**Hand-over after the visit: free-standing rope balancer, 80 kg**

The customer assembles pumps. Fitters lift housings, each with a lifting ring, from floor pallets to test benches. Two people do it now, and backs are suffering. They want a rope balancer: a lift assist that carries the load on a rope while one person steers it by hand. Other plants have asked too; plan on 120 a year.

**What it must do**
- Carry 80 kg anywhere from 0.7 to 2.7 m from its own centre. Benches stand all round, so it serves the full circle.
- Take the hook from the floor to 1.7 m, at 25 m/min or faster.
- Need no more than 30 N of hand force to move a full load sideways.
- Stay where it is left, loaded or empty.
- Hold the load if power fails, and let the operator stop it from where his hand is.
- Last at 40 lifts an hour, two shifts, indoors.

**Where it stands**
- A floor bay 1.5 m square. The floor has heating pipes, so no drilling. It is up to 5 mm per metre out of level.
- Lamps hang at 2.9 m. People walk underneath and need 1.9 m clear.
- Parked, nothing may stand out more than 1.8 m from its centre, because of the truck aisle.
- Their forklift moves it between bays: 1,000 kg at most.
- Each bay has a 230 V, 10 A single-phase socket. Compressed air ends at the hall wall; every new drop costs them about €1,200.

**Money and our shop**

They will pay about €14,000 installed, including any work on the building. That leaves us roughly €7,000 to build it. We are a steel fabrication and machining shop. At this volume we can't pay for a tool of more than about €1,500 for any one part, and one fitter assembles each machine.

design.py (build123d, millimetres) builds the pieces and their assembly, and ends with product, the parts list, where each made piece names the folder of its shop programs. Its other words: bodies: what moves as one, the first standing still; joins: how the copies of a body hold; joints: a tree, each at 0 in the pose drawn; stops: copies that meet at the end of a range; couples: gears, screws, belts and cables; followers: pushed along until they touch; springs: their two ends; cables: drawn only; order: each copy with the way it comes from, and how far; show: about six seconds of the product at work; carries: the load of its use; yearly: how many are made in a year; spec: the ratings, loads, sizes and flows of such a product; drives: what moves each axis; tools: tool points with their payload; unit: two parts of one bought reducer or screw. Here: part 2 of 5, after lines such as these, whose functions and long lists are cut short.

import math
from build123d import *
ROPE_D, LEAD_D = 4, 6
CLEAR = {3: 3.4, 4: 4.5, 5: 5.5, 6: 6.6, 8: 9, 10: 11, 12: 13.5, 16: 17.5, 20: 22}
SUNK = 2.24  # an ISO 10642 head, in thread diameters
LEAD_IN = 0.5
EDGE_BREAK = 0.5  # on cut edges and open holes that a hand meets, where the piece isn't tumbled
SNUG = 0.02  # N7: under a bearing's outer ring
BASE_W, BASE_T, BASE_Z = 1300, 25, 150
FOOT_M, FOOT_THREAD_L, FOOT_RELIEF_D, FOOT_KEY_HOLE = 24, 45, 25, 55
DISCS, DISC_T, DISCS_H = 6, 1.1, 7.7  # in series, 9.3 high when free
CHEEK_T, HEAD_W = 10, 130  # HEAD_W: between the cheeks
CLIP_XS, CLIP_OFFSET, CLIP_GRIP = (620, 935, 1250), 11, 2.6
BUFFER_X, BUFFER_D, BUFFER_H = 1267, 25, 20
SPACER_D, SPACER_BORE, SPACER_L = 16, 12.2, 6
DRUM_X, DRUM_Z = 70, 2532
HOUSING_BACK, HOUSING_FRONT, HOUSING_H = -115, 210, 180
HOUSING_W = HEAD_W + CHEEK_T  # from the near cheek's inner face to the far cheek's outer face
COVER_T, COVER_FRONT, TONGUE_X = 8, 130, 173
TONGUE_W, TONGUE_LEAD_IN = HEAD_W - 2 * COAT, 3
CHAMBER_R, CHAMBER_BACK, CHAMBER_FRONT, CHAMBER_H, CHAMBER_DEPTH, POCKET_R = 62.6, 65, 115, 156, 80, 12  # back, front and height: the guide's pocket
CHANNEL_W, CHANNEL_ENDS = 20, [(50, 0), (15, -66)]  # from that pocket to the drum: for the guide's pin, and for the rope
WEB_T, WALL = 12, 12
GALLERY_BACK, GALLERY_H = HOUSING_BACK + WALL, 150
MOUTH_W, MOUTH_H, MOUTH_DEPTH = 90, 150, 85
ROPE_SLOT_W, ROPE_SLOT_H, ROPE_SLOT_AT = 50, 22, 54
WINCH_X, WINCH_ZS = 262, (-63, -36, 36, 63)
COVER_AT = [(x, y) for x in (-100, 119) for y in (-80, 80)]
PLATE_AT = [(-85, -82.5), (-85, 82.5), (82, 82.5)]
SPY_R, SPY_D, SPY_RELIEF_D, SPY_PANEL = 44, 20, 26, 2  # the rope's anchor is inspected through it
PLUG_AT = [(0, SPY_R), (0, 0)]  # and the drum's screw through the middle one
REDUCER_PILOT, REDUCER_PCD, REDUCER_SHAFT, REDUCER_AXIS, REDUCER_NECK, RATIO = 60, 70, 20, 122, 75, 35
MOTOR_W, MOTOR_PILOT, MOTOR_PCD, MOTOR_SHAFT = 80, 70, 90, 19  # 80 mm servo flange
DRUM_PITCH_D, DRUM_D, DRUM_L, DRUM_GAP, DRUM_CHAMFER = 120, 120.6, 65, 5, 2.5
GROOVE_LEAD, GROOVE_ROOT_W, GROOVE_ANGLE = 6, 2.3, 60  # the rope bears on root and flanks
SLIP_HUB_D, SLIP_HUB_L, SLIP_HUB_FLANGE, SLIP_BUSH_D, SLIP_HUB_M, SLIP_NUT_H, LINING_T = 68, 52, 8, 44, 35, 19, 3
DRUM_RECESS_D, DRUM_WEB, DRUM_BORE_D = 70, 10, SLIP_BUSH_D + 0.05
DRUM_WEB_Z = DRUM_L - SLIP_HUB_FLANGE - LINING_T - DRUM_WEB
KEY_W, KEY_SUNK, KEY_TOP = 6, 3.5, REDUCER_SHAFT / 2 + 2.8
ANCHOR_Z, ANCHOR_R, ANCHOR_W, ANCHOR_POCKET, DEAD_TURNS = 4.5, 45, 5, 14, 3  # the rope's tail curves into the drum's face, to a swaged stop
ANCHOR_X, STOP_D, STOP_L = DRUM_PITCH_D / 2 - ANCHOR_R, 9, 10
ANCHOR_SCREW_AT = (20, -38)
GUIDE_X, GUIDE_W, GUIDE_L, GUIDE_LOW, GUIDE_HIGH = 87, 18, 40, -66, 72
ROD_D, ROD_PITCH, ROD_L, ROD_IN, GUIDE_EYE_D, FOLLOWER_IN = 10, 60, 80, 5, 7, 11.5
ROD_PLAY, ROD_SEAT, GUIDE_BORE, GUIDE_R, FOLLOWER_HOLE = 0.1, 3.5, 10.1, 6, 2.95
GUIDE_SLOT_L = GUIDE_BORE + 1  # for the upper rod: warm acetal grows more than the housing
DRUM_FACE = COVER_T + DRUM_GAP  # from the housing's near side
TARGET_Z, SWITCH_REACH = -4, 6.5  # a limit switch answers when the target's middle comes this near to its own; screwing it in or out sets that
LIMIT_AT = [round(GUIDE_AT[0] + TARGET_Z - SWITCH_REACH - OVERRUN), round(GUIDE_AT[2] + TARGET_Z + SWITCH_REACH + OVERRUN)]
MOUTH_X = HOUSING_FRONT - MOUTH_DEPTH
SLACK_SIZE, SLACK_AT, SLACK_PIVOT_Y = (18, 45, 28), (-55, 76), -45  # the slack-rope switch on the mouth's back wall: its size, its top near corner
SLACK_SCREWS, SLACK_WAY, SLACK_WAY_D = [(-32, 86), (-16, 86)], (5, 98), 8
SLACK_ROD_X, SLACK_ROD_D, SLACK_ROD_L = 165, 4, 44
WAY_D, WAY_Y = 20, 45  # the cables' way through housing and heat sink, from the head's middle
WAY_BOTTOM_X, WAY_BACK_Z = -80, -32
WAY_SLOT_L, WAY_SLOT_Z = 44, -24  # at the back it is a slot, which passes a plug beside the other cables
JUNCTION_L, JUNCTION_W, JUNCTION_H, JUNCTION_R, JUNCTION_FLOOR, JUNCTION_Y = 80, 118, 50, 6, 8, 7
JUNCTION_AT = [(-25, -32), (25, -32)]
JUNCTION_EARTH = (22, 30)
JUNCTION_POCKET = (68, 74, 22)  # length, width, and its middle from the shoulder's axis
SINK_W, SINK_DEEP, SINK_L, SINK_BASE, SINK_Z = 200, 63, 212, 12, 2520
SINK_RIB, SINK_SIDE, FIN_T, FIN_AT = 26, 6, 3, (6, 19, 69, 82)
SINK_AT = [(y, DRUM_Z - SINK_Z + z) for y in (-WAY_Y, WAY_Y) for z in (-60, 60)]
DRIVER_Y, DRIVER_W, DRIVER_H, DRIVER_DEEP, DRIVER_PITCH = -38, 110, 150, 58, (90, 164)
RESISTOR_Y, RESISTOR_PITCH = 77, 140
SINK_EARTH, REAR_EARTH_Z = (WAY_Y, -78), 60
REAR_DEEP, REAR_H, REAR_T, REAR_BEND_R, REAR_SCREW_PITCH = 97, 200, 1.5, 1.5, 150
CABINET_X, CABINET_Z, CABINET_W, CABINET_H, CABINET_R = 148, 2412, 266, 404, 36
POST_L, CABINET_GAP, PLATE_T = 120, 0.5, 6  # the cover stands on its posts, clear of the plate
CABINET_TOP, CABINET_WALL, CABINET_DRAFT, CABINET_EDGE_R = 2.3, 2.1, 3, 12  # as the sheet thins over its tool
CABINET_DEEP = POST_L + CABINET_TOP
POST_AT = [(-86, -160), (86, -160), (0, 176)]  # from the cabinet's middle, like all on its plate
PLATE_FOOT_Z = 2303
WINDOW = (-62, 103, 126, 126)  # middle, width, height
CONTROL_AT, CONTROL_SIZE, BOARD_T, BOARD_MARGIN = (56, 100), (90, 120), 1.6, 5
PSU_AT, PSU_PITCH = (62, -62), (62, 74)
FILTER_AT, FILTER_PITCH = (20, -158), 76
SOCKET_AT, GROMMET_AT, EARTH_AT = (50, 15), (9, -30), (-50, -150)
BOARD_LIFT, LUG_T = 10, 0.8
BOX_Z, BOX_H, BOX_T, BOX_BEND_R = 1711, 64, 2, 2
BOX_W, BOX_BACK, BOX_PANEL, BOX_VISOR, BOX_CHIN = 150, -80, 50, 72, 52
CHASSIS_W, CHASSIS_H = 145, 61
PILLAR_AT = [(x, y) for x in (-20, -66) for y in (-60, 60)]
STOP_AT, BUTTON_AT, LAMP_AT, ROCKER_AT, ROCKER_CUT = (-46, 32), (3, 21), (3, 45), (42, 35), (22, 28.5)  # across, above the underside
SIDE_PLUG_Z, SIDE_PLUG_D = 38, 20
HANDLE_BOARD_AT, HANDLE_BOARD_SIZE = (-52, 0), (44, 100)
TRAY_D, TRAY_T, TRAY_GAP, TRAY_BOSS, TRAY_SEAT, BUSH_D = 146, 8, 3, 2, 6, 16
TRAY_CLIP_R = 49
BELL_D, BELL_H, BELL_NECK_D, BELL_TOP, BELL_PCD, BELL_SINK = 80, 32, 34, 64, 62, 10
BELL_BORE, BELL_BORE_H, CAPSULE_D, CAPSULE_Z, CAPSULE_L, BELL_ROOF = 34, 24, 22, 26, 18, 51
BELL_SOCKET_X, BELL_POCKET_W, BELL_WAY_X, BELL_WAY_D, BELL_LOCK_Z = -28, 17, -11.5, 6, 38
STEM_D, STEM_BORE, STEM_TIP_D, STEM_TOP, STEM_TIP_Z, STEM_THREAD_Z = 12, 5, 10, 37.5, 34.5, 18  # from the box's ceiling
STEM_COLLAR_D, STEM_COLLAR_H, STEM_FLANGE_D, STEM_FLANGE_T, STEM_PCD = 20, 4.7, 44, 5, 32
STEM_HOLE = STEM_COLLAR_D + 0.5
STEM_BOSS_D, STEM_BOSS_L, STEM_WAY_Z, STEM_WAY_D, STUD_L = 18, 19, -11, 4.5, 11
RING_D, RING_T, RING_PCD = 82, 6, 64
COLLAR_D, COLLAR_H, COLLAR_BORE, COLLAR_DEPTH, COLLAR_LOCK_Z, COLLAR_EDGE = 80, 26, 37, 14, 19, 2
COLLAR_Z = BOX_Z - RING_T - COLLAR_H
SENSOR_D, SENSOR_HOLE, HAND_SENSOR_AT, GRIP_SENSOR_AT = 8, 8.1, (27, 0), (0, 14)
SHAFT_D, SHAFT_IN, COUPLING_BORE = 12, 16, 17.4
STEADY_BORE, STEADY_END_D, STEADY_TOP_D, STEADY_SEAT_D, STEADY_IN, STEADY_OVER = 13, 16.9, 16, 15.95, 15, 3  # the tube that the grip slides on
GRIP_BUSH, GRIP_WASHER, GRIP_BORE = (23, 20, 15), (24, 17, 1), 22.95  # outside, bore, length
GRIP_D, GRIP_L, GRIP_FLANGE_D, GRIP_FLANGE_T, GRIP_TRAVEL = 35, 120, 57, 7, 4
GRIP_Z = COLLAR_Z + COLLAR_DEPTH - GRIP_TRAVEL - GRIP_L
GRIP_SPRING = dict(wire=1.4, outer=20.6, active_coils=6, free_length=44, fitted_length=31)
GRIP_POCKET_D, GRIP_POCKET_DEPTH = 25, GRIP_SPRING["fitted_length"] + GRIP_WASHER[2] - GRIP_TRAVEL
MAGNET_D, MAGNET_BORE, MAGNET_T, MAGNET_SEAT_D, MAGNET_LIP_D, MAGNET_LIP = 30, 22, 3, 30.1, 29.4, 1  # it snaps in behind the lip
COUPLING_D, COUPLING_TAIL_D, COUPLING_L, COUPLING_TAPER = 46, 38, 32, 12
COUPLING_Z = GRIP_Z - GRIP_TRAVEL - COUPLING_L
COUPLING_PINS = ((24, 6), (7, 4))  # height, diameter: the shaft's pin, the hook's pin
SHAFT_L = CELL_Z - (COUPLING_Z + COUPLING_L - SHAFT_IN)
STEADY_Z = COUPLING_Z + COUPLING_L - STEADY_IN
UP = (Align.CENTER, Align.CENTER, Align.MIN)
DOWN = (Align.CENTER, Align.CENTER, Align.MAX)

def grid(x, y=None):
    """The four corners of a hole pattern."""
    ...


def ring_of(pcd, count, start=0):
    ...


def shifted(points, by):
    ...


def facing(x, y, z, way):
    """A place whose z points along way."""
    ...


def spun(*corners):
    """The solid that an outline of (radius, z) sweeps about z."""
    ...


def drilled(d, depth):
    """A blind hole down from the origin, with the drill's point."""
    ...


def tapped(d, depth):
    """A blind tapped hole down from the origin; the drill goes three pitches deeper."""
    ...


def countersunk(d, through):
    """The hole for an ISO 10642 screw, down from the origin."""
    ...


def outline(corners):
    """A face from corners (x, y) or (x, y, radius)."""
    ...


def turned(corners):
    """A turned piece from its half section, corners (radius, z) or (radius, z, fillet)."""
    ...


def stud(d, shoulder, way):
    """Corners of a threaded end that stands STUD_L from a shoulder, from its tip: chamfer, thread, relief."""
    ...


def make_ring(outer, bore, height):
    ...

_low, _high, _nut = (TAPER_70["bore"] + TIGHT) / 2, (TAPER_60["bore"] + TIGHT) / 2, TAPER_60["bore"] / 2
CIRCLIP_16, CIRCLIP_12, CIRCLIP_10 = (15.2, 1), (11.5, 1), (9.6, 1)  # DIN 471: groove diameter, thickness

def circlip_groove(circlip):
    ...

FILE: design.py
def make_pulley_spacer():
    return make_ring(SPACER_D, SPACER_BORE, SPACER_L)


# ================================================================ winch: x forward, y down, z from the near side to the far side
def across(y):
    """The housing's z for a place y beside the head's middle."""
    return y + HEAD_W / 2


WEB_Z = CHAMBER_DEPTH + WEB_T  # the reducer's flange
ROD_AT = [(GUIDE_X, -ROD_PITCH / 2), (GUIDE_X, ROD_PITCH / 2)]
REDUCER_AT = ring_of(REDUCER_PCD, 4, 45)


def chamber():
    """Its wall stands 2.3 off the drum's crests, so that slack rope can't cross one; the guide runs in a pocket in front."""
    with BuildSketch() as flat:
        Circle(CHAMBER_R)
        with Locations(((CHAMBER_BACK + CHAMBER_FRONT) / 2, 0)):
            RectangleRounded(CHAMBER_FRONT - CHAMBER_BACK, CHAMBER_H, POCKET_R)
        for x, y in CHANNEL_ENDS:
            SlotCenterPoint(((x + GUIDE_X) / 2, y), (x, y), CHANNEL_W)
    return flat.sketch


def gallery():
    """Behind the web: the reducer stands here, and the cables pass it."""
    with BuildSketch() as flat:
        with Locations(((GALLERY_BACK + CHAMBER_FRONT) / 2, 0)):
            RectangleRounded(CHAMBER_FRONT - GALLERY_BACK, GALLERY_H, POCKET_R)
    return flat.sketch


def make_winch_housing():
    floor, middle = HOUSING_H / 2, across(0)
    with BuildPart() as housing:
        with Locations((HOUSING_BACK, 0)):
            Box(HOUSING_FRONT - HOUSING_BACK, HOUSING_H, HOUSING_W, align=(Align.MIN, Align.CENTER, Align.MIN))
            Box(COVER_FRONT - HOUSING_BACK, HOUSING_H, COVER_T, align=(Align.MIN, Align.CENTER, Align.MIN), mode=Mode.SUBTRACT)
        with Locations((TONGUE_X, 0, TONGUE_W)):
            Box(HOUSING_FRONT - TONGUE_X, HOUSING_H, HOUSING_W, align=(Align.MIN, Align.CENTER, Align.MIN), mode=Mode.SUBTRACT)
        near, *_, far = housing.edges().group_by(Axis.Z)
        back, *_, front = housing.edges().filter_by(Axis.Z).group_by(Axis.X)
        chamfer([*near, *far, *back, *front], EDGE_BREAK)
        lead_in = outline([(floor - TONGUE_LEAD_IN, 0), (floor, 0), (floor, TONGUE_LEAD_IN)])  # leads it down between the cheeks
        extrude(Plane.YZ * lead_in, HOUSING_FRONT, mode=Mode.SUBTRACT)
        extrude(chamber(), CHAMBER_DEPTH, mode=Mode.SUBTRACT)
        extrude(Plane.XY.offset(WEB_Z) * gallery(), HOUSING_W, mode=Mode.SUBTRACT)
        with BuildSketch(Plane.YZ.offset(HOUSING_FRONT)):
            with Locations((0, middle)):
                RectangleRounded(MOUTH_H, MOUTH_W, POCKET_R)
        extrude(amount=-MOUTH_DEPTH, mode=Mode.SUBTRACT)
        with BuildSketch(Plane.YZ.offset(HOUSING_FRONT)):
            with Locations((-DRUM_PITCH_D / 2, ROPE_SLOT_AT)):
                SlotOverall(ROPE_SLOT_W, ROPE_SLOT_H, rotation=90)
        extrude(amount=CHAMBER_FRONT - POCKET_R - HOUSING_FRONT, mode=Mode.SUBTRACT)
        Hole(REDUCER_PILOT / 2)
        with Locations(*[facing(x, y, CHAMBER_DEPTH, (0, 0, -1)) for x, y in REDUCER_AT]):
            CounterBoreHole(CLEAR[6] / 2, 11 / 2, 6.5, WEB_T)
        with Locations(*[facing(x, y, CHAMBER_DEPTH, (0, 0, -1)) for x, y in ROD_AT]):
            Cylinder(ROD_D / 2, ROD_IN, align=DOWN, mode=Mode.SUBTRACT)
        with Locations(*[(WINCH_X - DRUM_X, z) for z in WINCH_ZS]):
            Hole(8 / 2)
        with Locations(*[facing(x, y, COVER_T, (0, 0, -1)) for x, y in COVER_AT]):
            add(tapped(6, 14), mode=Mode.SUBTRACT)
        with Locations(*[(x, y, HOUSING_W) for x, y in PLATE_AT]):
            add(tapped(5, 10), mode=Mode.SUBTRACT)
        with Locations(*[facing(x - DRUM_X, floor, across(y), (0, 1, 0)) for x, y in JUNCTION_AT]):
            add(tapped(5, 12), mode=Mode.SUBTRACT)
        with Locations(*[facing(HOUSING_BACK, DRUM_Z - SINK_Z - z, across(y), (-1, 0, 0)) for y, z in SINK_AT]):
            add(tapped(6, 16), mode=Mode.SUBTRACT)
        with Locations(*[facing(GUIDE_X, floor, z, (0, 1, 0)) for z in LIMIT_AT]):
            Cylinder(12 / 2, WALL + 2, align=DOWN, mode=Mode.SUBTRACT)
        with Locations(facing(WAY_BOTTOM_X, floor, across(WAY_Y), (0, 1, 0))):
            Cylinder(WAY_D / 2, WALL + 5, align=DOWN, mode=Mode.SUBTRACT)
        with BuildSketch(Plane.YZ.offset(HOUSING_BACK)):
            with Locations((-WAY_SLOT_Z, across(WAY_Y))):
                SlotOverall(WAY_SLOT_L, WAY_D)
        extrude(amount=WALL, mode=Mode.SUBTRACT)
        with Locations(*[facing(MOUTH_X, y, z, (1, 0, 0)) for y, z in SLACK_SCREWS]):
            add(tapped(4, 9), mode=Mode.SUBTRACT)
        with Locations(facing(MOUTH_X, *SLACK_WAY, (1, 0, 0))):
            Cylinder(SLACK_WAY_D / 2, MOUTH_X - CHAMBER_FRONT, align=DOWN, mode=Mode.SUBTRACT)
    return housing.part


def make_winch_cover():
    with BuildPart() as cover:
        with BuildSketch():
            with Locations(((HOUSING_BACK + COVER_FRONT - 0.5) / 2, 0)):
                RectangleRounded(COVER_FRONT - 0.5 - HOUSING_BACK, HOUSING_H, 3)
            with Locations(*PLUG_AT):
                Circle(SPY_D / 2, mode=Mode.SUBTRACT)
        extrude(amount=COVER_T)
        with Locations(*[(x, y, SPY_PANEL) for x, y in PLUG_AT]):
            Cylinder(SPY_RELIEF_D / 2, COVER_T, align=UP, mode=Mode.SUBTRACT)  # for the plugs' barbs
        with Locations(*[(x, y, COVER_T) for x, y in ROD_AT]):
            Cylinder((ROD_D + ROD_PLAY) / 2, ROD_SEAT, align=DOWN, mode=Mode.SUBTRACT)
        with Locations(*[facing(x, y, 0, (0, 0, -1)) for x, y in COVER_AT]):
            add(countersunk(6, COVER_T), mode=Mode.SUBTRACT)
    return cover.part


GROOVE_ROOT_R = (DRUM_PITCH_D - ROPE_D) / 2
_recess, _bore, _high = DRUM_RECESS_D / 2, DRUM_BORE_D / 2, DRUM_WEB_Z + DRUM_WEB
DRUM_NEAR_BORE = [(_recess + 1, 0), (_recess, 1), (_recess, DRUM_WEB_Z), (_bore, DRUM_WEB_Z)]
DRUM_FAR_BORE = [(_bore, _high - LEAD_IN), (_bore + LEAD_IN, _high), (_recess, _high), (_recess, DRUM_L - 1), (_recess + 1, DRUM_L)]
ANCHOR_DEPTH, ANCHOR_POCKET_AT, ANCHOR_POCKET_DEPTH = ANCHOR_Z + ROPE_D / 2, (ANCHOR_X - ANCHOR_POCKET / 2, -ANCHOR_R), ANCHOR_Z + STOP_D / 2


def make_drum():
    """Its web is gripped between the linings of the slip hub."""
    rim, flare = DRUM_D / 2, math.tan(math.radians(GROOVE_ANGLE / 2))
    mouth = GROOVE_ROOT_W / 2 + (rim + 0.3 - GROOVE_ROOT_R) * flare
    with BuildPart() as one_turn:
        section = outline([(GROOVE_ROOT_R, -GROOVE_ROOT_W / 2), (rim + 0.3, -mouth), (rim + 0.3, mouth), (GROOVE_ROOT_R, GROOVE_ROOT_W / 2)])
        sweep(Plane.XZ * section, Edge.make_helix(GROOVE_LEAD, GROOVE_LEAD, GROOVE_ROOT_R), is_frenet=True)
    with BuildPart() as drum:
        add(turned([*DRUM_NEAR_BORE, *DRUM_FAR_BORE, (rim - DRUM_CHAMFER, DRUM_L), (rim, DRUM_L - DRUM_CHAMFER), (rim, DRUM_CHAMFER), (rim - DRUM_CHAMFER, 0)]).rotate(Axis.Z, 180))
        for turn in range(-2, math.ceil((DRUM_L - ANCHOR_Z) / GROOVE_LEAD)):
            with Locations((0, 0, ANCHOR_Z + turn * GROOVE_LEAD)):
                add(one_turn.part, mode=Mode.SUBTRACT)
        with BuildSketch():
            SlotArc(Edge.make_circle(ANCHOR_R, Plane((ANCHOR_X, 0)), -90, 0), ANCHOR_W)
        extrude(amount=ANCHOR_DEPTH, mode=Mode.SUBTRACT)
        with BuildSketch():
            with Locations(ANCHOR_POCKET_AT):
                RectangleRounded(ANCHOR_POCKET, ANCHOR_POCKET, ANCHOR_W / 2)
        extrude(amount=ANCHOR_POCKET_DEPTH, mode=Mode.SUBTRACT)
        with Locations(facing(*ANCHOR_SCREW_AT, 0, (0, 0, -1))):
            add(tapped(5, 12), mode=Mode.SUBTRACT)  # the screw's flange shuts the rope in
    return drum.part


GUIDE_SLOT_AT, GUIDE_BORE_AT = shifted(ROD_AT, (-GUIDE_X, 0))


def make_rope_guide():
    """Its pin rides in the empty groove beside the rope, so that its eye follows the rope; its foot passes over the limit switches."""
    with BuildPart() as guide:
        with BuildSketch():
            with Locations((0, -(GUIDE_LOW + GUIDE_HIGH) / 2)):
                RectangleRounded(GUIDE_L, GUIDE_HIGH - GUIDE_LOW, GUIDE_R)
        extrude(amount=GUIDE_W / 2, both=True)
        with Locations(GUIDE_BORE_AT):
            Hole(GUIDE_BORE / 2)
        with BuildSketch():
            with Locations(GUIDE_SLOT_AT):
                SlotOverall(GUIDE_SLOT_L, GUIDE_BORE, rotation=90)
        extrude(amount=GUIDE_W / 2, both=True, mode=Mode.SUBTRACT)
        with Locations(facing(0, -DRUM_PITCH_D / 2, -GROOVE_LEAD / 4, (1, 0, 0))):
            Cylinder(GUIDE_EYE_D / 2, GUIDE_L, mode=Mode.SUBTRACT)
        with Locations(facing(-GUIDE_L / 2, 0, 0, (-1, 0, 0))):
            add(drilled(FOLLOWER_HOLE, FOLLOWER_IN + 0.5), mode=Mode.SUBTRACT)
        with Locations(facing(0, -GUIDE_LOW, TARGET_Z, (0, 1, 0))):
            add(tapped(6, 14), mode=Mode.SUBTRACT)
    return guide.part


# ================================================================ electrics on the head
def make_junction_box():
    length, width, middle = JUNCTION_POCKET
    with BuildPart() as box:
        with BuildSketch():
            with Locations((0, JUNCTION_Y)):
                RectangleRounded(JUNCTION_L, JUNCTION_W, JUNCTION_R)
        extrude(amount=JUNCTION_H)
        with BuildSketch(Plane.XY.offset(JUNCTION_H)):
            with Locations((0, middle)):
                RectangleRounded(length, width, POCKET_R)
        extrude(amount=JUNCTION_FLOOR - JUNCTION_H, mode=Mode.SUBTRACT)
        Hole(20 / 2)
        with Locations(*JUNCTION_AT):
            Hole(CLEAR[5] / 2)
        with Locations(JUNCTION_EARTH):
            Hole(5 / 2)
    return box.part


def sink_profile():
    """The extrusion's section: x across, y from the face that the electrics sit on toward the fins' tips."""
    half = SINK_W / 2
    fins = sorted([(x, FIN_T) for x in FIN_AT] + [(WAY_Y, SINK_RIB)])
    right = [corner for x, t in fins for corner in ((x - t / 2, SINK_BASE), (x - t / 2, SINK_DEEP), (x + t / 2, SINK_DEEP), (x + t / 2, SINK_BASE))]
    right += [(half - SINK_SIDE, SINK_BASE), (half - SINK_SIDE, SINK_DEEP), (half, SINK_DEEP)]
    for y in (52, 38, 24):  # grooves down the outer wall
        right += [(half, y + 3), (half - 3, y + 2), (half - 3, y - 2), (half, y - 3)]
    right += [(half, 0)]
    return right + [(-x, y) for x, y in reversed(right)]


SINK_WAY = (WAY_Y, DRUM_Z + WAY_SLOT_Z - SINK_Z)
SINK_TAPPED = shifted(grid(*DRIVER_PITCH), (DRIVER_Y, 0)) + [(RESISTOR_Y, s * RESISTOR_PITCH / 2) for s in (-1, 1)]


def make_heat_sink():
    """x across the head, y up: the electrics sit on z = 0, and the fins point to +z, toward the winch."""
    with BuildPart() as sink:
        extrude(Plane.XZ * outline(sink_profile()), SINK_L / 2, both=True)
        with Locations(*[facing(x, y, 0, (0, 0, -1)) for x, y in SINK_AT]):
            CounterBoreHole(CLEAR[6] / 2, 11 / 2, 6.5)
        with BuildSketch():
            with Locations(SINK_WAY):
                SlotOverall(WAY_SLOT_L, WAY_D, rotation=90)
        extrude(amount=SINK_DEEP, mode=Mode.SUBTRACT)
        with Locations(*[facing(x, y, 0, (0, 0, -1)) for x, y in SINK_TAPPED]):
            add(tapped(4, 7), mode=Mode.SUBTRACT)
        with Locations(facing(*SINK_EARTH, 0, (0, 0, -1))):
            add(tapped(5, 9), mode=Mode.SUBTRACT)
        with Locations(*[facing(i * SINK_W / 2, j * REAR_SCREW_PITCH / 2, SINK_BASE / 2, (i, 0, 0)) for i in (-1, 1) for j in (-1, 1)]):
            add(tapped(4, 8), mode=Mode.SUBTRACT)
    return sink.part


def channel(width, height, t, r):
    """The section of a bent U: outside sizes, standing on y = 0."""
    w = width / 2
    return outline([(-w, height), (-w, 0, r + t), (w, 0, r + t), (w, height), (w - t, height), (w - t, t, r), (t - w, t, r), (t - w, height)])


REAR_W = SINK_W + 2 * REAR_T


def make_rear_box():
    """A pan with four flanges; the two sides reach over the heat sink."""
    bend = REAR_T + REAR_BEND_R
    with BuildPart() as box:
        extrude(Plane.XZ * channel(REAR_W, REAR_DEEP + SINK_BASE, REAR_T, REAR_BEND_R), REAR_H / 2 - bend, both=True)
        extrude(Plane.YZ * channel(REAR_H, REAR_DEEP - 0.5, REAR_T, REAR_BEND_R), REAR_W / 2 - bend, both=True)
        with Locations(*[facing(0, s * REAR_SCREW_PITCH / 2, REAR_DEEP + SINK_BASE / 2, (1, 0, 0)) for s in (-1, 1)]):
            Cylinder(CLEAR[4] / 2, REAR_W, mode=Mode.SUBTRACT)
        with Locations(facing(WAY_Y, -REAR_H / 2, REAR_EARTH_Z, (0, 1, 0))):
            Cylinder(CLEAR[5] / 2, REAR_T, align=UP, mode=Mode.SUBTRACT)
    return box.part


def on_plate(x, z):
    """A place on the head, as the cabinet's plate sees it."""
    return x - CABINET_X, z - CABINET_Z


CONTROL_HOLES = grid(CONTROL_SIZE[0] - 2 * BOARD_MARGIN, CONTROL_SIZE[1] - 2 * BOARD_MARGIN)
PLATE_SCREWS = [on_plate(DRUM_X + x, DRUM_Z - y) for x, y in PLATE_AT]
FILTER_SCREWS = [(FILTER_AT[0] + s * FILTER_PITCH / 2, FILTER_AT[1]) for s in (-1, 1)]
PLATE_HOLES = [
    (PLATE_SCREWS, CLEAR[5]), ([on_plate(WINCH_X, DRUM_Z + z) for z in WINCH_ZS], CLEAR[8]), ([on_plate(WINCH_X, PLATE_FOOT_Z)], CLEAR[6]),
    (shifted(grid(*PSU_PITCH), PSU_AT), CLEAR[3]), ([SOCKET_AT], 16.2), ([GROMMET_AT], 16),
]
PLATE_TAPPED = [(POST_AT + [EARTH_AT], 5), (shifted(CONTROL_HOLES, CONTROL_AT), 3), (FILTER_SCREWS, 4)]


def make_cabinet_plate():
    """The cabinet's back, with a tail that closes the winch housing's gallery."""
    w, h = CABINET_W / 2 + 2, CABINET_H / 2 + 2
    (tail, low), (_, high) = on_plate(DRUM_X + HOUSING_BACK, DRUM_Z - HOUSING_H / 2), on_plate(0, DRUM_Z + HOUSING_H / 2)
    with BuildPart() as plate:
        with BuildSketch():
            add(outline([(-w, -h, CABINET_R), (w, -h, CABINET_R), (w, high, CABINET_R), (tail, high, 3), (tail, low, 3), (-w, low, 5)]))
            with Locations(WINDOW[:2]):
                RectangleRounded(*WINDOW[2:], 10, mode=Mode.SUBTRACT)
        extrude(amount=PLATE_T)
        chamfer(plate.edges().filter_by(Plane.XY), EDGE_BREAK)
        for spots, d in PLATE_HOLES + PLATE_TAPPED:
            with Locations(*spots):
                Hole(d / 2)
    return plate.part


def cabinet_body(inset, depth, skirt=0):
    """The cabinet's shape, inset from its outside; a skirt carries it on past the rim."""
    with BuildPart() as body:
        for z in (-skirt, depth):
            shrink = inset + z * math.tan(math.radians(CABINET_DRAFT))
            with BuildSketch(Plane.XY.offset(z)):
                RectangleRounded(CABINET_W - 2 * shrink, CABINET_H - 2 * shrink, CABINET_R - shrink)
        loft(ruled=True)
        fillet(body.edges().group_by(Axis.Z)[-1], CABINET_EDGE_R - inset)
    return body.part


def make_cabinet_cover():
    with BuildPart() as cover:
        add(cabinet_body(0, CABINET_DEEP, -CABINET_GAP))
        add(cabinet_body(CABINET_WALL, POST_L), mode=Mode.SUBTRACT)
        with Locations(*[(x, -y, CABINET_DEEP) for x, y in POST_AT]):
            Hole(CLEAR[5] / 2, 2 * CABINET_TOP)
    return cover.part


def board(size):
    with BuildPart() as bare:
        Box(*size, BOARD_T, align=UP)
        with Locations(*grid(size[0] - 2 * BOARD_MARGIN, size[1] - 2 * BOARD_MARGIN)):
            Hole(3.2 / 2)
    return bare.part


def make_control_board():
    return board(CONTROL_SIZE)


# ================================================================ swivel and handle
TRAY_OUTLINE = [(BUSH_D / 2, 0), (TRAY_D / 2, 0), (TRAY_D / 2, TRAY_T - 1), (TRAY_D / 2 - 1, TRAY_T), (BELL_BORE / 2 - 0.03, TRAY_T),
                (BELL_BORE / 2 - 0.03, TRAY_T + TRAY_BOSS), ((26 - SNUG) / 2, TRAY_T + TRAY_BOSS), ((26 - SNUG) / 2, TRAY_SEAT), (BUSH_D / 2, TRAY_SEAT)]
BELL_AT = ring_of(BELL_PCD, 4, 45)


def make_coil_tray():
    with BuildPart() as tray:
        add(turned(TRAY_OUTLINE))
        with Locations(*BELL_AT):
            Hole(5 / 2)
        with Locations((TRAY_CLIP_R, 0)):
            Hole(4 / 2)
    return tray.part


BELL_OUTSIDE = [(BELL_D / 2, 0), (BELL_D / 2, BELL_H - 2), (BELL_D / 2 - 2, BELL_H), (BELL_NECK_D / 2, BELL_H, 1), (BELL_NECK_D / 2, BELL_TOP - 6), (BELL_NECK_D / 2 - 6, BELL_TOP)]
BELL_INSIDE = [(BELL_BORE / 2 + LEAD_IN, 0), (BELL_BORE / 2, LEAD_IN), (BELL_BORE / 2, BELL_BORE_H), (CAPSULE_D / 2, BELL_BORE_H), (CAPSULE_D / 2, BELL_ROOF)]


def make_swivel_bell():
    with BuildPart() as bell:
        add(turned([*BELL_OUTSIDE, (0, BELL_TOP), (0, BELL_ROOF), *reversed(BELL_INSIDE)]))
        Hole(10 / 2)
        with Locations(*[(x, y, BELL_H) for x, y in BELL_AT]):
            Cylinder(9.5 / 2, BELL_SINK, align=DOWN, mode=Mode.SUBTRACT)
            Hole(CLEAR[5] / 2)
        with BuildSketch():
            SlotCenterPoint((BELL_SOCKET_X / 2, 0), (BELL_SOCKET_X, 0), BELL_POCKET_W)  # the slip ring's leads are soldered to the socket from below
        extrude(amount=BELL_BORE_H, mode=Mode.SUBTRACT)
        with Locations((BELL_SOCKET_X, 0)):
            Hole(16 / 2)
        with Locations(facing(BELL_WAY_X, 0, 0, (0, 0, -1))):
            add(drilled(BELL_WAY_D, BELL_ROOF), mode=Mode.SUBTRACT)
        with Locations(facing(0, 0, BELL_LOCK_Z, (1, 0, 0))):
            Cylinder(4 / 2, BELL_NECK_D / 2, align=UP, mode=Mode.SUBTRACT)
    return bell.part


_stem = STEM_D / 2
STEM_LOWER = [*stud(10, -STEM_BOSS_L, -1), (STEM_BOSS_D / 2, -STEM_BOSS_L), (STEM_BOSS_D / 2, -STEM_FLANGE_T, 1), (STEM_FLANGE_D / 2, -STEM_FLANGE_T)]
STEM_UPPER = [(STEM_FLANGE_D / 2, 0), (STEM_COLLAR_D / 2, 0), (STEM_COLLAR_D / 2, STEM_COLLAR_H), (_stem, STEM_COLLAR_H),
              (_stem, STEM_TIP_Z - 1), (STEM_TIP_D / 2, STEM_TIP_Z), (STEM_TIP_D / 2, STEM_TOP - LEAD_IN), (STEM_TIP_D / 2 - LEAD_IN, STEM_TOP)]
STEM_AT = ring_of(STEM_PCD, 4, 45)


def make_swivel_stem():
    with BuildPart() as stem:
        add(turned([(0, STEM_LOWER[0][1]), *STEM_LOWER, *STEM_UPPER, (0, STEM_TOP)]))
        with Locations((0, 0, STEM_TIP_Z)):
            add(circlip_groove(CIRCLIP_10), mode=Mode.SUBTRACT)  # the nut can't run off
        with Locations((0, 0, STEM_TOP)):
            add(drilled(STEM_BORE, STEM_TOP - STEM_WAY_Z + 3), mode=Mode.SUBTRACT)
        with Locations(facing(0, 0, STEM_WAY_Z, (-1, 0, 0))):
            Cylinder(STEM_WAY_D / 2, STEM_BOSS_D / 2, align=UP, mode=Mode.SUBTRACT)
        with Locations(*STEM_AT):
            Hole(4 / 2)
    return stem.part


def make_handle_cover():
    """Built lying on its top: y = 0 in the middle, z from the top's outside toward the open side."""
    with BuildPart() as cover:
        extrude(Plane.YZ.offset(BOX_BACK) * channel(BOX_W, BOX_H, BOX_T, BOX_BEND_R), BOX_VISOR - BOX_BACK)
        extrude(Plane.XZ * outline([(BOX_VISOR, BOX_T + BOX_BEND_R), (BOX_VISOR, BOX_H), (BOX_CHIN, BOX_H)]), BOX_W, both=True, mode=Mode.SUBTRACT)
        Hole(STEM_HOLE / 2)
        with Locations(*STEM_AT, *PILLAR_AT):
            Hole(CLEAR[4] / 2)
        with Locations(facing(0, 0, BOX_H - SIDE_PLUG_Z, (0, -1, 0))):
            Cylinder(SIDE_PLUG_D / 2, BOX_W, align=UP, mode=Mode.SUBTRACT)  # for a gripper's lead
    return cover.part


RING_AT = ring_of(RING_PCD, 4, 45)
HANDLE_BOARD_HOLES = shifted(grid(HANDLE_BOARD_SIZE[0] - 2 * BOARD_MARGIN, HANDLE_BOARD_SIZE[1] - 2 * BOARD_MARGIN), HANDLE_BOARD_AT)
CHASSIS_FLOOR = [([(0, 0)], 40), ([HAND_SENSOR_AT], 10), (RING_AT + PILLAR_AT, CLEAR[4]), (HANDLE_BOARD_HOLES, CLEAR[3])]
CHASSIS_PANEL = [(STOP_AT, 22.3), (BUTTON_AT, 16.2), (LAMP_AT, 8.2)]  # the standard panel holes


def make_handle_chassis():
    with BuildPart() as chassis:
        with BuildSketch(Plane.XZ):
            with Locations(((BOX_BACK + BOX_PANEL) / 2, 0)):
                add(channel(BOX_PANEL - BOX_BACK, CHASSIS_H, BOX_T, BOX_BEND_R))
        extrude(amount=CHASSIS_W / 2, both=True)
        for spots, d in CHASSIS_FLOOR:
            with Locations(*spots):
                Hole(d / 2)
        with BuildSketch(Plane.YZ.offset(BOX_PANEL)):
            for spot, d in CHASSIS_PANEL:
                with Locations(spot):
                    Circle(d / 2)
            with Locations(ROCKER_AT):
                Rectangle(*ROCKER_CUT)
        extrude(amount=-BOX_T, mode=Mode.SUBTRACT)
    return chassis.part


def make_handle_board():
    return board(HANDLE_BOARD_SIZE)


def make_collar_ring():
    with BuildPart() as ring:
        Cylinder(RING_D / 2, RING_T, align=UP)
        for spots, d in (([(0, 0)], 38), ([HAND_SENSOR_AT], 9), (RING_AT, 5)):
            with Locations(*spots):
                Hole(d / 2)
    return ring.part


def make_collar():
    with BuildPart() as collar:
        Cylinder(COLLAR_D / 2, COLLAR_H, align=UP)
        chamfer(collar.edges().filter_by(GeomType.CIRCLE).sort_by(Axis.Z)[0], COLLAR_EDGE)
        Cylinder(COLLAR_BORE / 2, COLLAR_DEPTH, align=UP, mode=Mode.SUBTRACT)
        Hole(STEADY_SEAT_D / 2)
        with Locations(*[(x, y, COLLAR_H) for x, y in RING_AT]):
            add(tapped(4, 10), mode=Mode.SUBTRACT)
        for x, y in (HAND_SENSOR_AT, GRIP_SENSOR_AT):
            with Locations((x, y)):
                Hole(SENSOR_HOLE / 2)
            with Locations(facing(x, y, COLLAR_LOCK_Z, (x, y, 0))):
                Cylinder(4 / 2, COLLAR_D / 2, align=UP, mode=Mode.SUBTRACT)
    return collar.part


SHAFT_OUTLINE = [(SHAFT_D / 2, 0), (SHAFT_D / 2, SHAFT_L), *reversed(stud(10, SHAFT_L, 1))]
SHAFT_PIN_Z = COUPLING_PINS[0][0] - (COUPLING_L - SHAFT_IN)


def make_handle_shaft():
    with BuildPart() as shaft:
        add(turned([(0, 0), *SHAFT_OUTLINE, (0, SHAFT_L + STUD_L)]))
        chamfer(shaft.edges().filter_by(GeomType.CIRCLE).sort_by(Axis.Z)[0], LEAD_IN)
        with Locations(facing(0, 0, SHAFT_PIN_Z, (1, 0, 0))):
            Cylinder(COUPLING_PINS[0][1] / 2, SHAFT_D, mode=Mode.SUBTRACT)
    return shaft.part


STEADY_JOURNAL = (GRIP_Z + GRIP_POCKET_DEPTH - STEADY_Z, GRIP_Z + GRIP_L - GRIP_POCKET_DEPTH - STEADY_Z)
STEADY_SHOULDER, STEADY_GROOVE_Z = COLLAR_Z + COLLAR_DEPTH - STEADY_Z, COLLAR_Z + COLLAR_H - STEADY_Z
STEADY_L, STEADY_D = STEADY_GROOVE_Z + STEADY_OVER, GRIP_BUSH[1] - 0.03
STEADY_PIN_Z, STEADY_PIN_HOLE = COUPLING_Z + COUPLING_PINS[0][0] - STEADY_Z, COUPLING_PINS[0][1] + 2
_end, _journal, _top = STEADY_END_D / 2, STEADY_D / 2, STEADY_TOP_D / 2
STEADY_LOWER = [(_end - LEAD_IN, 0), (_end, LEAD_IN), (_end, STEADY_JOURNAL[0]), (_journal - LEAD_IN, STEADY_JOURNAL[0]), (_journal, STEADY_JOURNAL[0] + LEAD_IN)]
STEADY_UPPER = [(_journal, STEADY_JOURNAL[1] - LEAD_IN), (_journal - LEAD_IN, STEADY_JOURNAL[1]), (_end, STEADY_JOURNAL[1]), (_end, STEADY_SHOULDER),
                (_top, STEADY_SHOULDER), (_top, STEADY_L - LEAD_IN), (_top - LEAD_IN, STEADY_L)]

def make_grip_tube():
    """Fast in the collar, it takes the hand's push past the load cell. The shaft's pin lies free in its cross hole: the cell's studs can't unscrew, and the hook can't drop."""
    with BuildPart() as tube:
        add(turned([(STEADY_BORE / 2, 0), *STEADY_LOWER, *STEADY_UPPER, (STEADY_BORE / 2, STEADY_L)]))
        with Locations((0, 0, STEADY_GROOVE_Z)):
            add(circlip_groove(CIRCLIP_16), mode=Mode.SUBTRACT)
        with Locations(facing(0, 0, STEADY_PIN_Z, (1, 0, 0))):
            Cylinder(STEADY_PIN_HOLE / 2, STEADY_D, mode=Mode.SUBTRACT)
    return tube.part


GRIP_OUTSIDE = [(GRIP_FLANGE_D / 2, 0), (GRIP_FLANGE_D / 2, GRIP_FLANGE_T - 2), (GRIP_FLANGE_D / 2 - 2, GRIP_FLANGE_T), (GRIP_D / 2, GRIP_FLANGE_T, 5), (GRIP_D / 2, GRIP_L)]


def make_grip():
    with BuildPart() as grip:
        add(turned([(0, 0), *GRIP_OUTSIDE, (0, GRIP_L)]))
        Hole(GRIP_BORE / 2)
        Cylinder(GRIP_POCKET_D / 2, GRIP_POCKET_DEPTH, align=UP, mode=Mode.SUBTRACT)
        with Locations((0, 0, GRIP_L)):
            Cylinder(GRIP_POCKET_D / 2, GRIP_POCKET_DEPTH, align=DOWN, mode=Mode.SUBTRACT)
            Cylinder(MAGNET_LIP_D / 2, MAGNET_LIP, align=DOWN, mode=Mode.SUBTRACT)
            Cone(MAGNET_LIP_D / 2, MAGNET_LIP_D / 2 + LEAD_IN, LEAD_IN, align=DOWN, mode=Mode.SUBTRACT)
        with Locations((0, 0, GRIP_L - MAGNET_LIP)):
            Cylinder(MAGNET_SEAT_D / 2, MAGNET_T, align=DOWN, mode=Mode.SUBTRACT)
    return grip.part


def make_grip_spring():
    return make_ring(GRIP_SPRING["outer"], GRIP_SPRING["outer"] - 2 * GRIP_SPRING["wire"], GRIP_SPRING["fitted_length"])


COUPLING_OUTSIDE = [(COUPLING_TAIL_D / 2, 0), (COUPLING_D / 2, COUPLING_TAPER), (COUPLING_D / 2, COUPLING_L)]


def make_coupling():
    with BuildPart() as coupling:
        add(turned([(0, 0), *COUPLING_OUTSIDE, (0, COUPLING_L)]))
        Hole(12 / 2)
        with Locations((0, 0, COUPLING_L)):
            Cylinder(COUPLING_BORE / 2, SHAFT_IN, align=DOWN, mode=Mode.SUBTRACT)
        for z, d in COUPLING_PINS:
            with Locations(facing(0, 0, z, (1, 0, 0))):
                Cylinder(d / 2, COUPLING_D, mode=Mode.SUBTRACT)
    return coupling.part


# ================================================================ standard parts
ACROSS_FLATS = {5: 8, 6: 10, 8: 13, 10: 16, 12: 18, 16: 24, 20: 30, 24: 36}
KEY_SIZE = {3: 2.5, 4: 3, 5: 4, 6: 5, 8: 6, 10: 8, 12: 10}


def hexagon(flats, height):
    """A nut's or a head's hexagon with its corners turned off, standing on z = 0."""
    r, corner = flats / 2, flats / math.sqrt(3)
    drop = (corner - r) * math.tan(math.radians(30))
    with BuildPart() as part:
        with BuildSketch():
            RegularPolygon(r, 6, major_radius=False)
        extrude(amount=height)
        add(spun((0, 0), (r - 0.1, 0), (corner + 0.1, drop), (corner + 0.1, height - drop), (r - 0.1, height), (0, height)), mode=Mode.INTERSECT)
    return part.part


def screw(d, length, head, key=None):
    """head: its outline from the shank up to the axis; key: the socket's size."""
    with BuildPart() as part:
        add(spun((0, -length), (0.4 * d, -length), (d / 2, 0.1 * d - length), *head))
        if key:
            with BuildSketch(Plane.XY.offset(head[-1][1])):
                RegularPolygon(key / 2, 6, major_radius=False)
            extrude(amount=-0.45 * d, mode=Mode.SUBTRACT)
    return part.part


def make_cap_screw(d, length):
    r = {3: 5.5, 4: 7, 5: 8.5, 6: 10, 8: 13}[d] / 2
    return screw(d, length, [(d / 2, 0), (r, 0), (r, 0.9 * d), (r - 0.1 * d, d), (0, d)], KEY_SIZE[d])


def make_button_screw(d, length):
    r, h = {3: 5.7, 4: 7.6, 5: 9.5, 6: 10.5}[d] / 2, 0.55 * d
    return screw(d, length, [(d / 2, 0), (r, 0), (r, 0.15 * h), (0.85 * r, 0.55 * h), (0.45 * r, h), (0, h)], 0.62 * d)


def make_flange_screw(d, length):
    r, h = 1.18 * d, 0.55 * d
    return screw(d, length, [(d / 2, 0), (r, 0), (r, 0.35 * h), (0.72 * r, 0.35 * h), (0.38 * r, h), (0, h)], 0.62 * d)


def make_sunk_screw(d, length):
    return screw(d, length, [(d / 2, (1 - SUNK) * d / 2), (SUNK * d / 2, 0), (0, 0)], 0.62 * d)


def make_set_screw(d, length):
    return screw(d, length, [(d / 2, 0), (0, 0)], d / 2)


def make_hex_bolt(d, length):
    with BuildPart() as bolt:
        add(screw(d, length, [(d / 2, 0), (0, 0)]))
        add(hexagon(ACROSS_FLATS[d], {6: 4, 8: 5.3, 12: 7.5, 16: 10, 20: 12.5}[d]))
    return bolt.part


def make_nut(d, height, flats=None, insert=0):
    with BuildPart() as nut:
        add(hexagon(flats or ACROSS_FLATS[d], height))
        if insert:
            Cylinder(0.7 * d, height + insert, align=UP)
        Hole(d / 2)
    return nut.part


def make_dowel(d, length):
    with BuildPart() as pin:
        Cylinder(d / 2, length, align=UP)
        chamfer(pin.edges().filter_by(GeomType.CIRCLE), 0.1 * d)
    return pin.part


def make_spring_pin(d, length):
    with BuildPart() as pin:
        Cylinder(d / 2, length, align=DOWN)
        chamfer(pin.edges().filter_by(GeomType.CIRCLE), 0.22 * d, 0.1 * d)
        Hole(0.3 * d)
        Box(0.12 * d, d, length, align=(Align.CENTER, Align.MAX, Align.MAX), mode=Mode.SUBTRACT)
    return pin.part


def make_ring_lug():
    with BuildPart() as lug:
        Cylinder(4, LUG_T, align=UP)
        Box(7, 2.8, LUG_T, align=(Align.MIN, Align.CENTER, Align.MIN))
        Hole(5.3 / 2)
        with BuildSketch(Plane.YZ.offset(6)):
            with Locations((0, 1.7)):
                Circle(1.65)
                Circle(0.9, mode=Mode.SUBTRACT)
        extrude(amount=5)
    return lug.part


def make_standoff(d, flats, length, stud_length=0):
    """Tapped at the top; below, a stud or a second tapped hole."""
    with BuildPart() as post:
        with BuildSketch():
            RegularPolygon(flats / 2, 6, major_radius=False)
        extrude(amount=length)
        with Locations((0, 0, length)):
            Cylinder(d / 2, min(2.5 * d, length), align=DOWN, mode=Mode.SUBTRACT)
        if stud_length:
            Cylinder(d / 2, stud_length, align=DOWN)
        else:
            Cylinder(d / 2, min(2.5 * d, length), align=UP, mode=Mode.SUBTRACT)
    return post.part


def make_circlip(circlip, lug, back):
    inner, thickness = circlip[0] / 2, circlip[1]
    with BuildPart() as ring:
        with BuildSketch():
            with Locations((0, 0.2 * back)):
                Circle(inner + 0.8 * back)
            with Locations((0, -0.6 * inner)):
                Rectangle(2.9 * lug, inner + lug, align=(Align.CENTER, Align.MAX))
            Circle(inner + lug, mode=Mode.INTERSECT)
            Circle(inner, mode=Mode.SUBTRACT)
            Rectangle(0.9 * lug, inner + 2 * lug, align=(Align.CENTER, Align.MAX), mode=Mode.SUBTRACT)
            down = math.sqrt((inner + lug / 2) ** 2 - (0.95 * lug) ** 2)
            with Locations((-0.95 * lug, -down), (0.95 * lug, -down)):
                Circle(lug / 4, mode=Mode.SUBTRACT)
        extrude(amount=thickness)
    return ring.part


def make_key(length, edge=0.3):
    """DIN 6885 A, lying along x on z = 0."""
    with BuildPart() as key:
        with BuildSketch():
            SlotOverall(length, KEY_W)
        extrude(amount=KEY_W)
        if edge:
            chamfer(key.edges().filter_by(Plane.XY), edge)
    return key.part


def keyed(shaft_d, z):
    """Where a key lies in a shaft that runs along z."""
    return Pos(shaft_d / 2 - KEY_SUNK, 0, z) * Rot(0, 90, 0)


def make_ball_rings(size):
    """A sealed ball bearing's inner and outer ring."""
    bore, outside, width = size
    split = bore + 0.32 * (outside - bore)
    return make_ring(split, bore, width), make_ring(outside, split + 0.1, width)


def make_taper_cup(b):
    slope = math.tan(math.radians(b["angle"]))
    return turned([(0.04 - b["apex"] * slope, 0), (b["od"] / 2, 0, 1.5), (b["od"] / 2, b["cup"]), (0.04 + (b["cup"] - b["apex"]) * slope, b["cup"])])


def make_taper_cone(b):
    """The inner ring with its rollers and cage."""
    half = math.radians(b["angle"] - b["lean"])
    slope, long, roller, top = math.tan(math.radians(b["lean"]) - half), 0.68 * b["cone"], b["roller"], b["width"]
    low, high = top - 0.87 * b["cone"], top - 0.19 * b["cone"]
    r_low, r_high = (low - b["apex"]) * slope + 0.05, (high - b["apex"]) * slope + 0.05
    cage, flare = (b["bore"] + b["od"]) / 4 + 0.2 * roller, 0.41 * b["cone"] * math.tan(math.radians(b["lean"]))
    with BuildPart() as ring:
        with Locations((0, 0, (low + high) / 2)):
            Cone(cage - flare, cage + flare, 0.82 * b["cone"])
            Cone(cage - flare - 0.12 * roller, cage + flare - 0.12 * roller, 0.82 * b["cone"], mode=Mode.SUBTRACT)
        with Locations(*[Rot(0, 0, 360 * k / b["rollers"]) * Pos(0, 0, b["apex"]) * Rot(0, b["lean"], 0) * Pos(0, 0, b["reach"]) for k in range(b["rollers"])]):
            Cone((b["reach"] - long / 2) * math.tan(half), (b["reach"] + long / 2) * math.tan(half), long)
        add(turned([(b["bore"] / 2, top - b["cone"]), (r_low + 0.12 * roller, top - b["cone"]), (r_low + 0.12 * roller, low), (r_low, low), (r_high, high),
                    (r_high + 0.35 * roller, high), (r_high + 0.35 * roller, top), (b["bore"] / 2, top, 1.5)]))
    return ring.part


def make_seal(shaft, outside, width):
    r, h = shaft / 2, (outside - shaft) / 2
    case = [(0.93, 0), (1, 0.1), (1, 0.9), (0.93, 1), (0.76, 1), (0.72, 0.95), (0.72, 0.28)]
    lip = [(0.3, 0.28), (0.25, 0.42), (0.3, 0.56), (0.36, 0.8), (0.3, 0.95), (0.23, 0.95), (0, 0.74), (0, 0.7), (0.205, 0.28), (0.22, 0)]
    return spun(*[(r + a * h, b * width) for a, b in case], *[(r + a * width, b * width) for a, b in lip])


THRUST_BORE, THRUST_OD, THRUST_H, THRUST_BALL = 12, 26, 9, 4.76  # 51101


def make_thrust_washer(bore, outside):
    with BuildPart() as washer:
        add(make_ring(outside, bore, (THRUST_H - 0.55 * THRUST_BALL) / 2))
        with Locations((0, 0, THRUST_H / 2 + 0.02 * THRUST_BALL - 0.02)):
            Torus((THRUST_BORE + THRUST_OD) / 4, 0.52 * THRUST_BALL, mode=Mode.SUBTRACT)
    return washer.part


def make_thrust_seat():
    """The housing washer with cage and balls."""
    track = (THRUST_BORE + THRUST_OD) / 4
    with BuildPart() as seat:
        add(make_thrust_washer(THRUST_BORE + 1, THRUST_OD))
        with Locations((0, 0, THRUST_H / 2 - 0.15 * THRUST_BALL)):
            add(make_ring(2 * track + 1.16 * THRUST_BALL, 2 * track - 1.16 * THRUST_BALL, 0.3 * THRUST_BALL))
        with Locations((0, 0, THRUST_H / 2 - 0.04)), PolarLocations(track, 11):
            Sphere(THRUST_BALL / 2 + 0.05)
    return seat.part


def make_spindle_nut():
    with BuildPart() as nut:
        add(spun((30, 0), (37, 0), (40, 2), (40, 11), (30, 11)))
        with PolarLocations(40, 4):
            Box(6, 7, 11, align=UP, mode=Mode.SUBTRACT)
    return nut.part


def make_disc_springs(height, nested=1):
    """Discs of 20 x 10.2, singly or nested, in series: rim to rim and eye to eye."""
    layers = DISCS // nested
    h = height / layers
    cone = h - nested * DISC_T
    outside = [corner for k in range(1, layers, 2) for corner in ((10, k * h - cone), (5.4, k * h), (10, k * h + cone))]
    inside = [corner for k in range(2, layers, 2) for corner in ((5.1, k * h - cone), (9.7, k * h), (5.1, k * h + cone))]
    top = [(10, height - cone), (5.4, height), (5.1, height)] if layers % 2 else [(10, height), (9.7, height), (5.1, height - cone)]
    return spun((10, 0), *outside, *top, *reversed(inside), (5.1, cone), (9.7, 0))


def make_foot():
    top = BASE_Z - 2
    with BuildPart() as foot:
        add(turned([(0, 0), (58, 0), (59, 3), (59, 10, 6), (26, 20, 40), (18, 27), (FOOT_M / 2, 27), (FOOT_M / 2, top), (0, top)]))
        with Locations((0, 0, top)):
            add(hexagon(17, 12))
    return foot.part


def make_buffer():
    return turned([(0, -18), (3, -18), (3, 0), (BUFFER_D / 2, 0), (BUFFER_D / 2, BUFFER_H, 1), (0, BUFFER_H)])


def make_clip():
    """A P-clip: the lead runs along y, above x = 0."""
    t, r = 1.2, LEAD_D / 2
    with BuildPart() as clip:
        with BuildSketch(Plane.XZ):
            with Locations((0, r + t)):
                Circle(r + t)
            Rectangle(CLIP_OFFSET + 5, CLIP_GRIP, align=(Align.MIN, Align.MIN))
            with Locations((0, r + t)):
                Circle(r, mode=Mode.SUBTRACT)
        extrude(amount=5, both=True)
        with Locations((CLIP_OFFSET, 0)):
            Hole(4.4 / 2)
    return clip.part


def make_grommet(hole, bore, panel):
    r, h = bore / 2, hole / 2
    return spun((r, 2), (h + 1.5, 2), (h + 2, 0), (h, 0), (h, -panel), (h + 1, -panel), (h - 0.5, -panel - 3), (r, -panel - 3))


# ================================================================ bought units
def make_reducer_case():
    """z from the flange into the gearbox, y toward the motor."""
    with BuildPart() as case:
        Cylinder((REDUCER_PILOT - 0.04) / 2, 3, align=DOWN)
        Cylinder(MOTOR_W / 2, REDUCER_AXIS - MOTOR_W / 2, align=UP)
        with BuildSketch(Plane.XZ.offset(MOTOR_W / 2)):
            with Locations((0, REDUCER_AXIS)):
                RectangleRounded(MOTOR_W, MOTOR_W, 5)
        extrude(amount=-MOTOR_W / 2 - REDUCER_NECK)
        add(spun((0, -3), (12.55, -3), (12.55, 8), (30, 8), (30, REDUCER_AXIS + 30), (0, REDUCER_AXIS + 30)), mode=Mode.SUBTRACT)
        with Locations(Location((0, 0, REDUCER_AXIS), (-90, 0, 0))):
            add(spun((0, 0), (28, 0), (28, 32), (18.05, 32), (18.05, 44), (26, 44), (26, REDUCER_NECK - 4), (MOTOR_PILOT / 2, REDUCER_NECK - 4),
                     (MOTOR_PILOT / 2, REDUCER_NECK), (0, REDUCER_NECK)), mode=Mode.SUBTRACT)
            with Locations(*[(x, y, REDUCER_NECK) for x, y in ring_of(MOTOR_PCD, 4, 45)]):
                Cylinder(5 / 2, 14, align=DOWN, mode=Mode.SUBTRACT)
        with Locations(*REDUCER_AT):
            Cylinder(6 / 2, 13, align=UP, mode=Mode.SUBTRACT)
    return case.part


SHAFT_SHOULDER = DRUM_FACE + DRUM_L - WEB_Z  # on the reducer's z
SHAFT_END, DRUM_KEY_L, MOTOR_KEY_L = SHAFT_SHOULDER - 36, 32, 25
DRUM_KEY, MOTOR_KEY = keyed(REDUCER_SHAFT, (SHAFT_END + SHAFT_SHOULDER) / 2), keyed(MOTOR_SHAFT, -20.5)


def make_reducer_output():
    """The shaft, the planet stages as one block, and the bevel wheel."""
    with BuildPart() as shaft:
        add(spun((0, SHAFT_END), (REDUCER_SHAFT / 2 - 1, SHAFT_END), (REDUCER_SHAFT / 2, SHAFT_END + 1), (REDUCER_SHAFT / 2, SHAFT_SHOULDER), (12.5, SHAFT_SHOULDER),
                 (12.5, 8.1), (29.5, 8.1), (29.5, 40), (10, 40), (10, 44), (29.5, 44), (29.5, 72), (8, 72), (8, REDUCER_AXIS - 26),
                 (26, REDUCER_AXIS - 26), (16, REDUCER_AXIS - 16), (0, REDUCER_AXIS - 16)))
        with Locations(DRUM_KEY):
            add(make_key(DRUM_KEY_L, 0), mode=Mode.SUBTRACT)
        with Locations((0, 0, SHAFT_END)):
            Cylinder(8 / 2, 20, align=UP, mode=Mode.SUBTRACT)
    return shaft.part


def make_reducer_input():
    """The bevel pinion with the keyed hub for the motor's shaft."""
    end = REDUCER_NECK - 5
    with BuildPart() as pinion:
        add(spun((0, 16.5), (16, 16.5), (25, 25.5), (25, 31.9), (18, 31.9), (18, 44.1), (22, 44.1), (22, end), (MOTOR_SHAFT / 2, end), (MOTOR_SHAFT / 2, 38), (0, 38)))
        with Locations((0, 0, 38)):
            Box(MOTOR_SHAFT / 2 + 2.8, KEY_W, end, align=(Align.MIN, Align.CENTER, Align.MIN), mode=Mode.SUBTRACT)
    return pinion.part


SLIP_HUB_Z, SLIP_NUT_Z = DRUM_L - SLIP_HUB_L, DRUM_WEB_Z - LINING_T - SLIP_NUT_H  # on the drum's z


def make_slip_hub():
    flange, bush, bore = DRUM_L - SLIP_HUB_FLANGE, DRUM_WEB_Z - LINING_T + 1, REDUCER_SHAFT / 2
    with BuildPart() as hub:
        add(spun((bore, SLIP_HUB_Z), (SLIP_HUB_M / 2, SLIP_HUB_Z), (SLIP_HUB_M / 2, bush), (SLIP_BUSH_D / 2, bush), (SLIP_BUSH_D / 2, flange),
                 (SLIP_HUB_D / 2, flange), (SLIP_HUB_D / 2, DRUM_L), (bore + LEAD_IN, DRUM_L), (bore, DRUM_L - LEAD_IN)))
        Box(KEY_TOP, KEY_W, DRUM_L, align=(Align.MIN, Align.CENTER, Align.MIN), mode=Mode.SUBTRACT)  # DIN 6885 keyway
    return hub.part


def make_slip_nut():
    """The locking nut, the disc springs and the pressure ring."""
    bore, rim = SLIP_HUB_M / 2, SLIP_HUB_D / 2
    with BuildPart() as nut:
        add(spun((bore, 0), (26, 0), (26, 9), (31, 10), (31, 14), (rim, 14), (rim, SLIP_NUT_H), (bore + 0.1, SLIP_NUT_H), (bore + 0.1, 9), (bore, 9)))
        with PolarLocations(26, 4):
            Box(5, 5, 8, align=UP, mode=Mode.SUBTRACT)
    return nut.part


SLACK_PIVOT = (MOUTH_X + SLACK_SIZE[0] / 2, SLACK_PIVOT_Y, SLACK_AT[1])
SLACK_ROD_Y = -(DRUM_PITCH_D + ROPE_D + SLACK_ROD_D) / 2 - 0.6  # on the rope, which rises a little toward the elbow


def make_slack_switch():
    with BuildPart() as switch:
        with Locations((MOUTH_X, *SLACK_AT)):
            Box(*SLACK_SIZE, align=Align.MIN)
        fillet(switch.edges().filter_by(Axis.X), 2)
        with Locations(SLACK_PIVOT):
            Cylinder(5.1 / 2, 8, align=UP, mode=Mode.SUBTRACT)
        with Locations(*[facing(MOUTH_X, y, z, (1, 0, 0)) for y, z in SLACK_SCREWS]):
            Cylinder(CLEAR[4] / 2, SLACK_SIZE[0], align=UP, mode=Mode.SUBTRACT)
    return switch.part


def make_slack_lever():
    """A spring in the switch lays its roller on the rope with 2 N."""
    x, y, z = SLACK_PIVOT
    with BuildPart() as lever:
        with BuildSketch(Plane.XY.offset(z - 0.1)):
            SlotCenterPoint(((x + SLACK_ROD_X) / 2, (y + SLACK_ROD_Y) / 2), (x, y), 8)
        extrude(amount=-3)
        with Locations((x, y, z - 1)):
            Cylinder(5 / 2, 8.9, align=UP)
        with Locations((SLACK_ROD_X, SLACK_ROD_Y, z - 3)):
            Cylinder(SLACK_ROD_D / 2, SLACK_ROD_L, align=DOWN)
    return lever.part


MOTOR_FLANGE_T, MOTOR_L, MOTOR_BRAKE_L, MOTOR_ENCODER_L = 8, 100, 38, 30
MOTOR_PLUGS = {"power": (0, 30), "brake": (-15, 108), "encoder": (15, 145)}  # across, from the flange


def motor_section(z0, z1, plug, cavity):
    """A length of the motor's body, z away from the shaft, with its socket."""
    with BuildPart() as body:
        with BuildSketch(Plane.XY.offset(z0)):
            Rectangle(MOTOR_W, MOTOR_W)
            Rectangle(MOTOR_W, MOTOR_W, rotation=45, mode=Mode.INTERSECT)
        extrude(amount=z1 - z0)
        with Locations((MOTOR_W / 2 - 8, MOTOR_PLUGS[plug][0], MOTOR_PLUGS[plug][1])):
            Box(28, 18, 18, align=(Align.MIN, Align.CENTER, Align.MIN))
        add(cavity, mode=Mode.SUBTRACT)
    return body.part


def make_motor_stator():
    with BuildPart() as stator:
        with BuildSketch():
            RectangleRounded(MOTOR_W, MOTOR_W, 5)
        extrude(amount=MOTOR_FLANGE_T)
        Cylinder((MOTOR_PILOT - 0.04) / 2, 3, align=DOWN)
        with Locations(*ring_of(MOTOR_PCD, 4, 45)):
            Hole(6 / 2)
        add(motor_section(MOTOR_FLANGE_T, MOTOR_L, "power", spun((0, 16), (21, 16), (21, MOTOR_L - 10), (0, MOTOR_L - 10))))
        Hole(20.1 / 2)
    return stator.part


def make_motor_rotor():
    end = MOTOR_L + MOTOR_BRAKE_L
    with BuildPart() as rotor:
        add(spun((0, -35), (MOTOR_SHAFT / 2, -35), (MOTOR_SHAFT / 2, -3), (10, -3), (10, 16.1), (20.5, 16.1), (20.5, MOTOR_L - 10.1), (10, MOTOR_L - 10.1),
                 (10, MOTOR_L + 6), (30, MOTOR_L + 6), (30, MOTOR_L + 11), (6, MOTOR_L + 11), (6, end + 8), (18, end + 8), (18, end + 10), (0, end + 10)))
        with Locations(MOTOR_KEY):
            add(make_key(MOTOR_KEY_L, 0), mode=Mode.SUBTRACT)
    return rotor.part


def make_motor_brake():
    end = MOTOR_L + MOTOR_BRAKE_L
    return motor_section(MOTOR_L, end, "brake", spun((0, MOTOR_L), (11, MOTOR_L), (11, MOTOR_L + 5.8), (31, MOTOR_L + 5.8), (31, MOTOR_L + 11.2), (7, MOTOR_L + 11.2), (7, end), (0, end)))


def make_motor_encoder():
    start = MOTOR_L + MOTOR_BRAKE_L
    return motor_section(start, start + MOTOR_ENCODER_L, "encoder", spun((0, start), (24, start), (24, start + 18), (0, start + 18)))


def lugged_unit(size, foot, holes, hole_d):
    """A case on a mounting foot, which lies on z = 0."""
    with BuildPart() as unit:
        Box(*size, align=UP)
        fillet(unit.edges().filter_by(Axis.Z), 3)
        Box(*foot, align=UP)
        with Locations(*holes):
            Hole(hole_d / 2)
    return unit.part


def make_servo_driver():
    with BuildPart() as driver:
        add(lugged_unit((DRIVER_W, DRIVER_H, DRIVER_DEEP), (DRIVER_W, DRIVER_PITCH[1] + 12, 3), grid(*DRIVER_PITCH), CLEAR[4]))
        with Locations((-DRIVER_W / 2, 0, 40)):
            with GridLocations(0, 28, 1, 5):
                Box(12, 22, 14)  # mains, motor, encoder, control and resistor plugs
        with Locations((0, 0, DRIVER_DEEP)):
            with GridLocations(0, 10, 1, 12):
                Box(70, 3, 2, mode=Mode.SUBTRACT)
    return driver.part


def make_braking_resistor():
    return lugged_unit((30, RESISTOR_PITCH - 16, 20), (30, RESISTOR_PITCH + 12, 3), [(0, s * RESISTOR_PITCH / 2) for s in (-1, 1)], CLEAR[4])


FILTER_SIZE, ISOLATOR_SIZE = (60, 44, 30), (90, 130, 66)
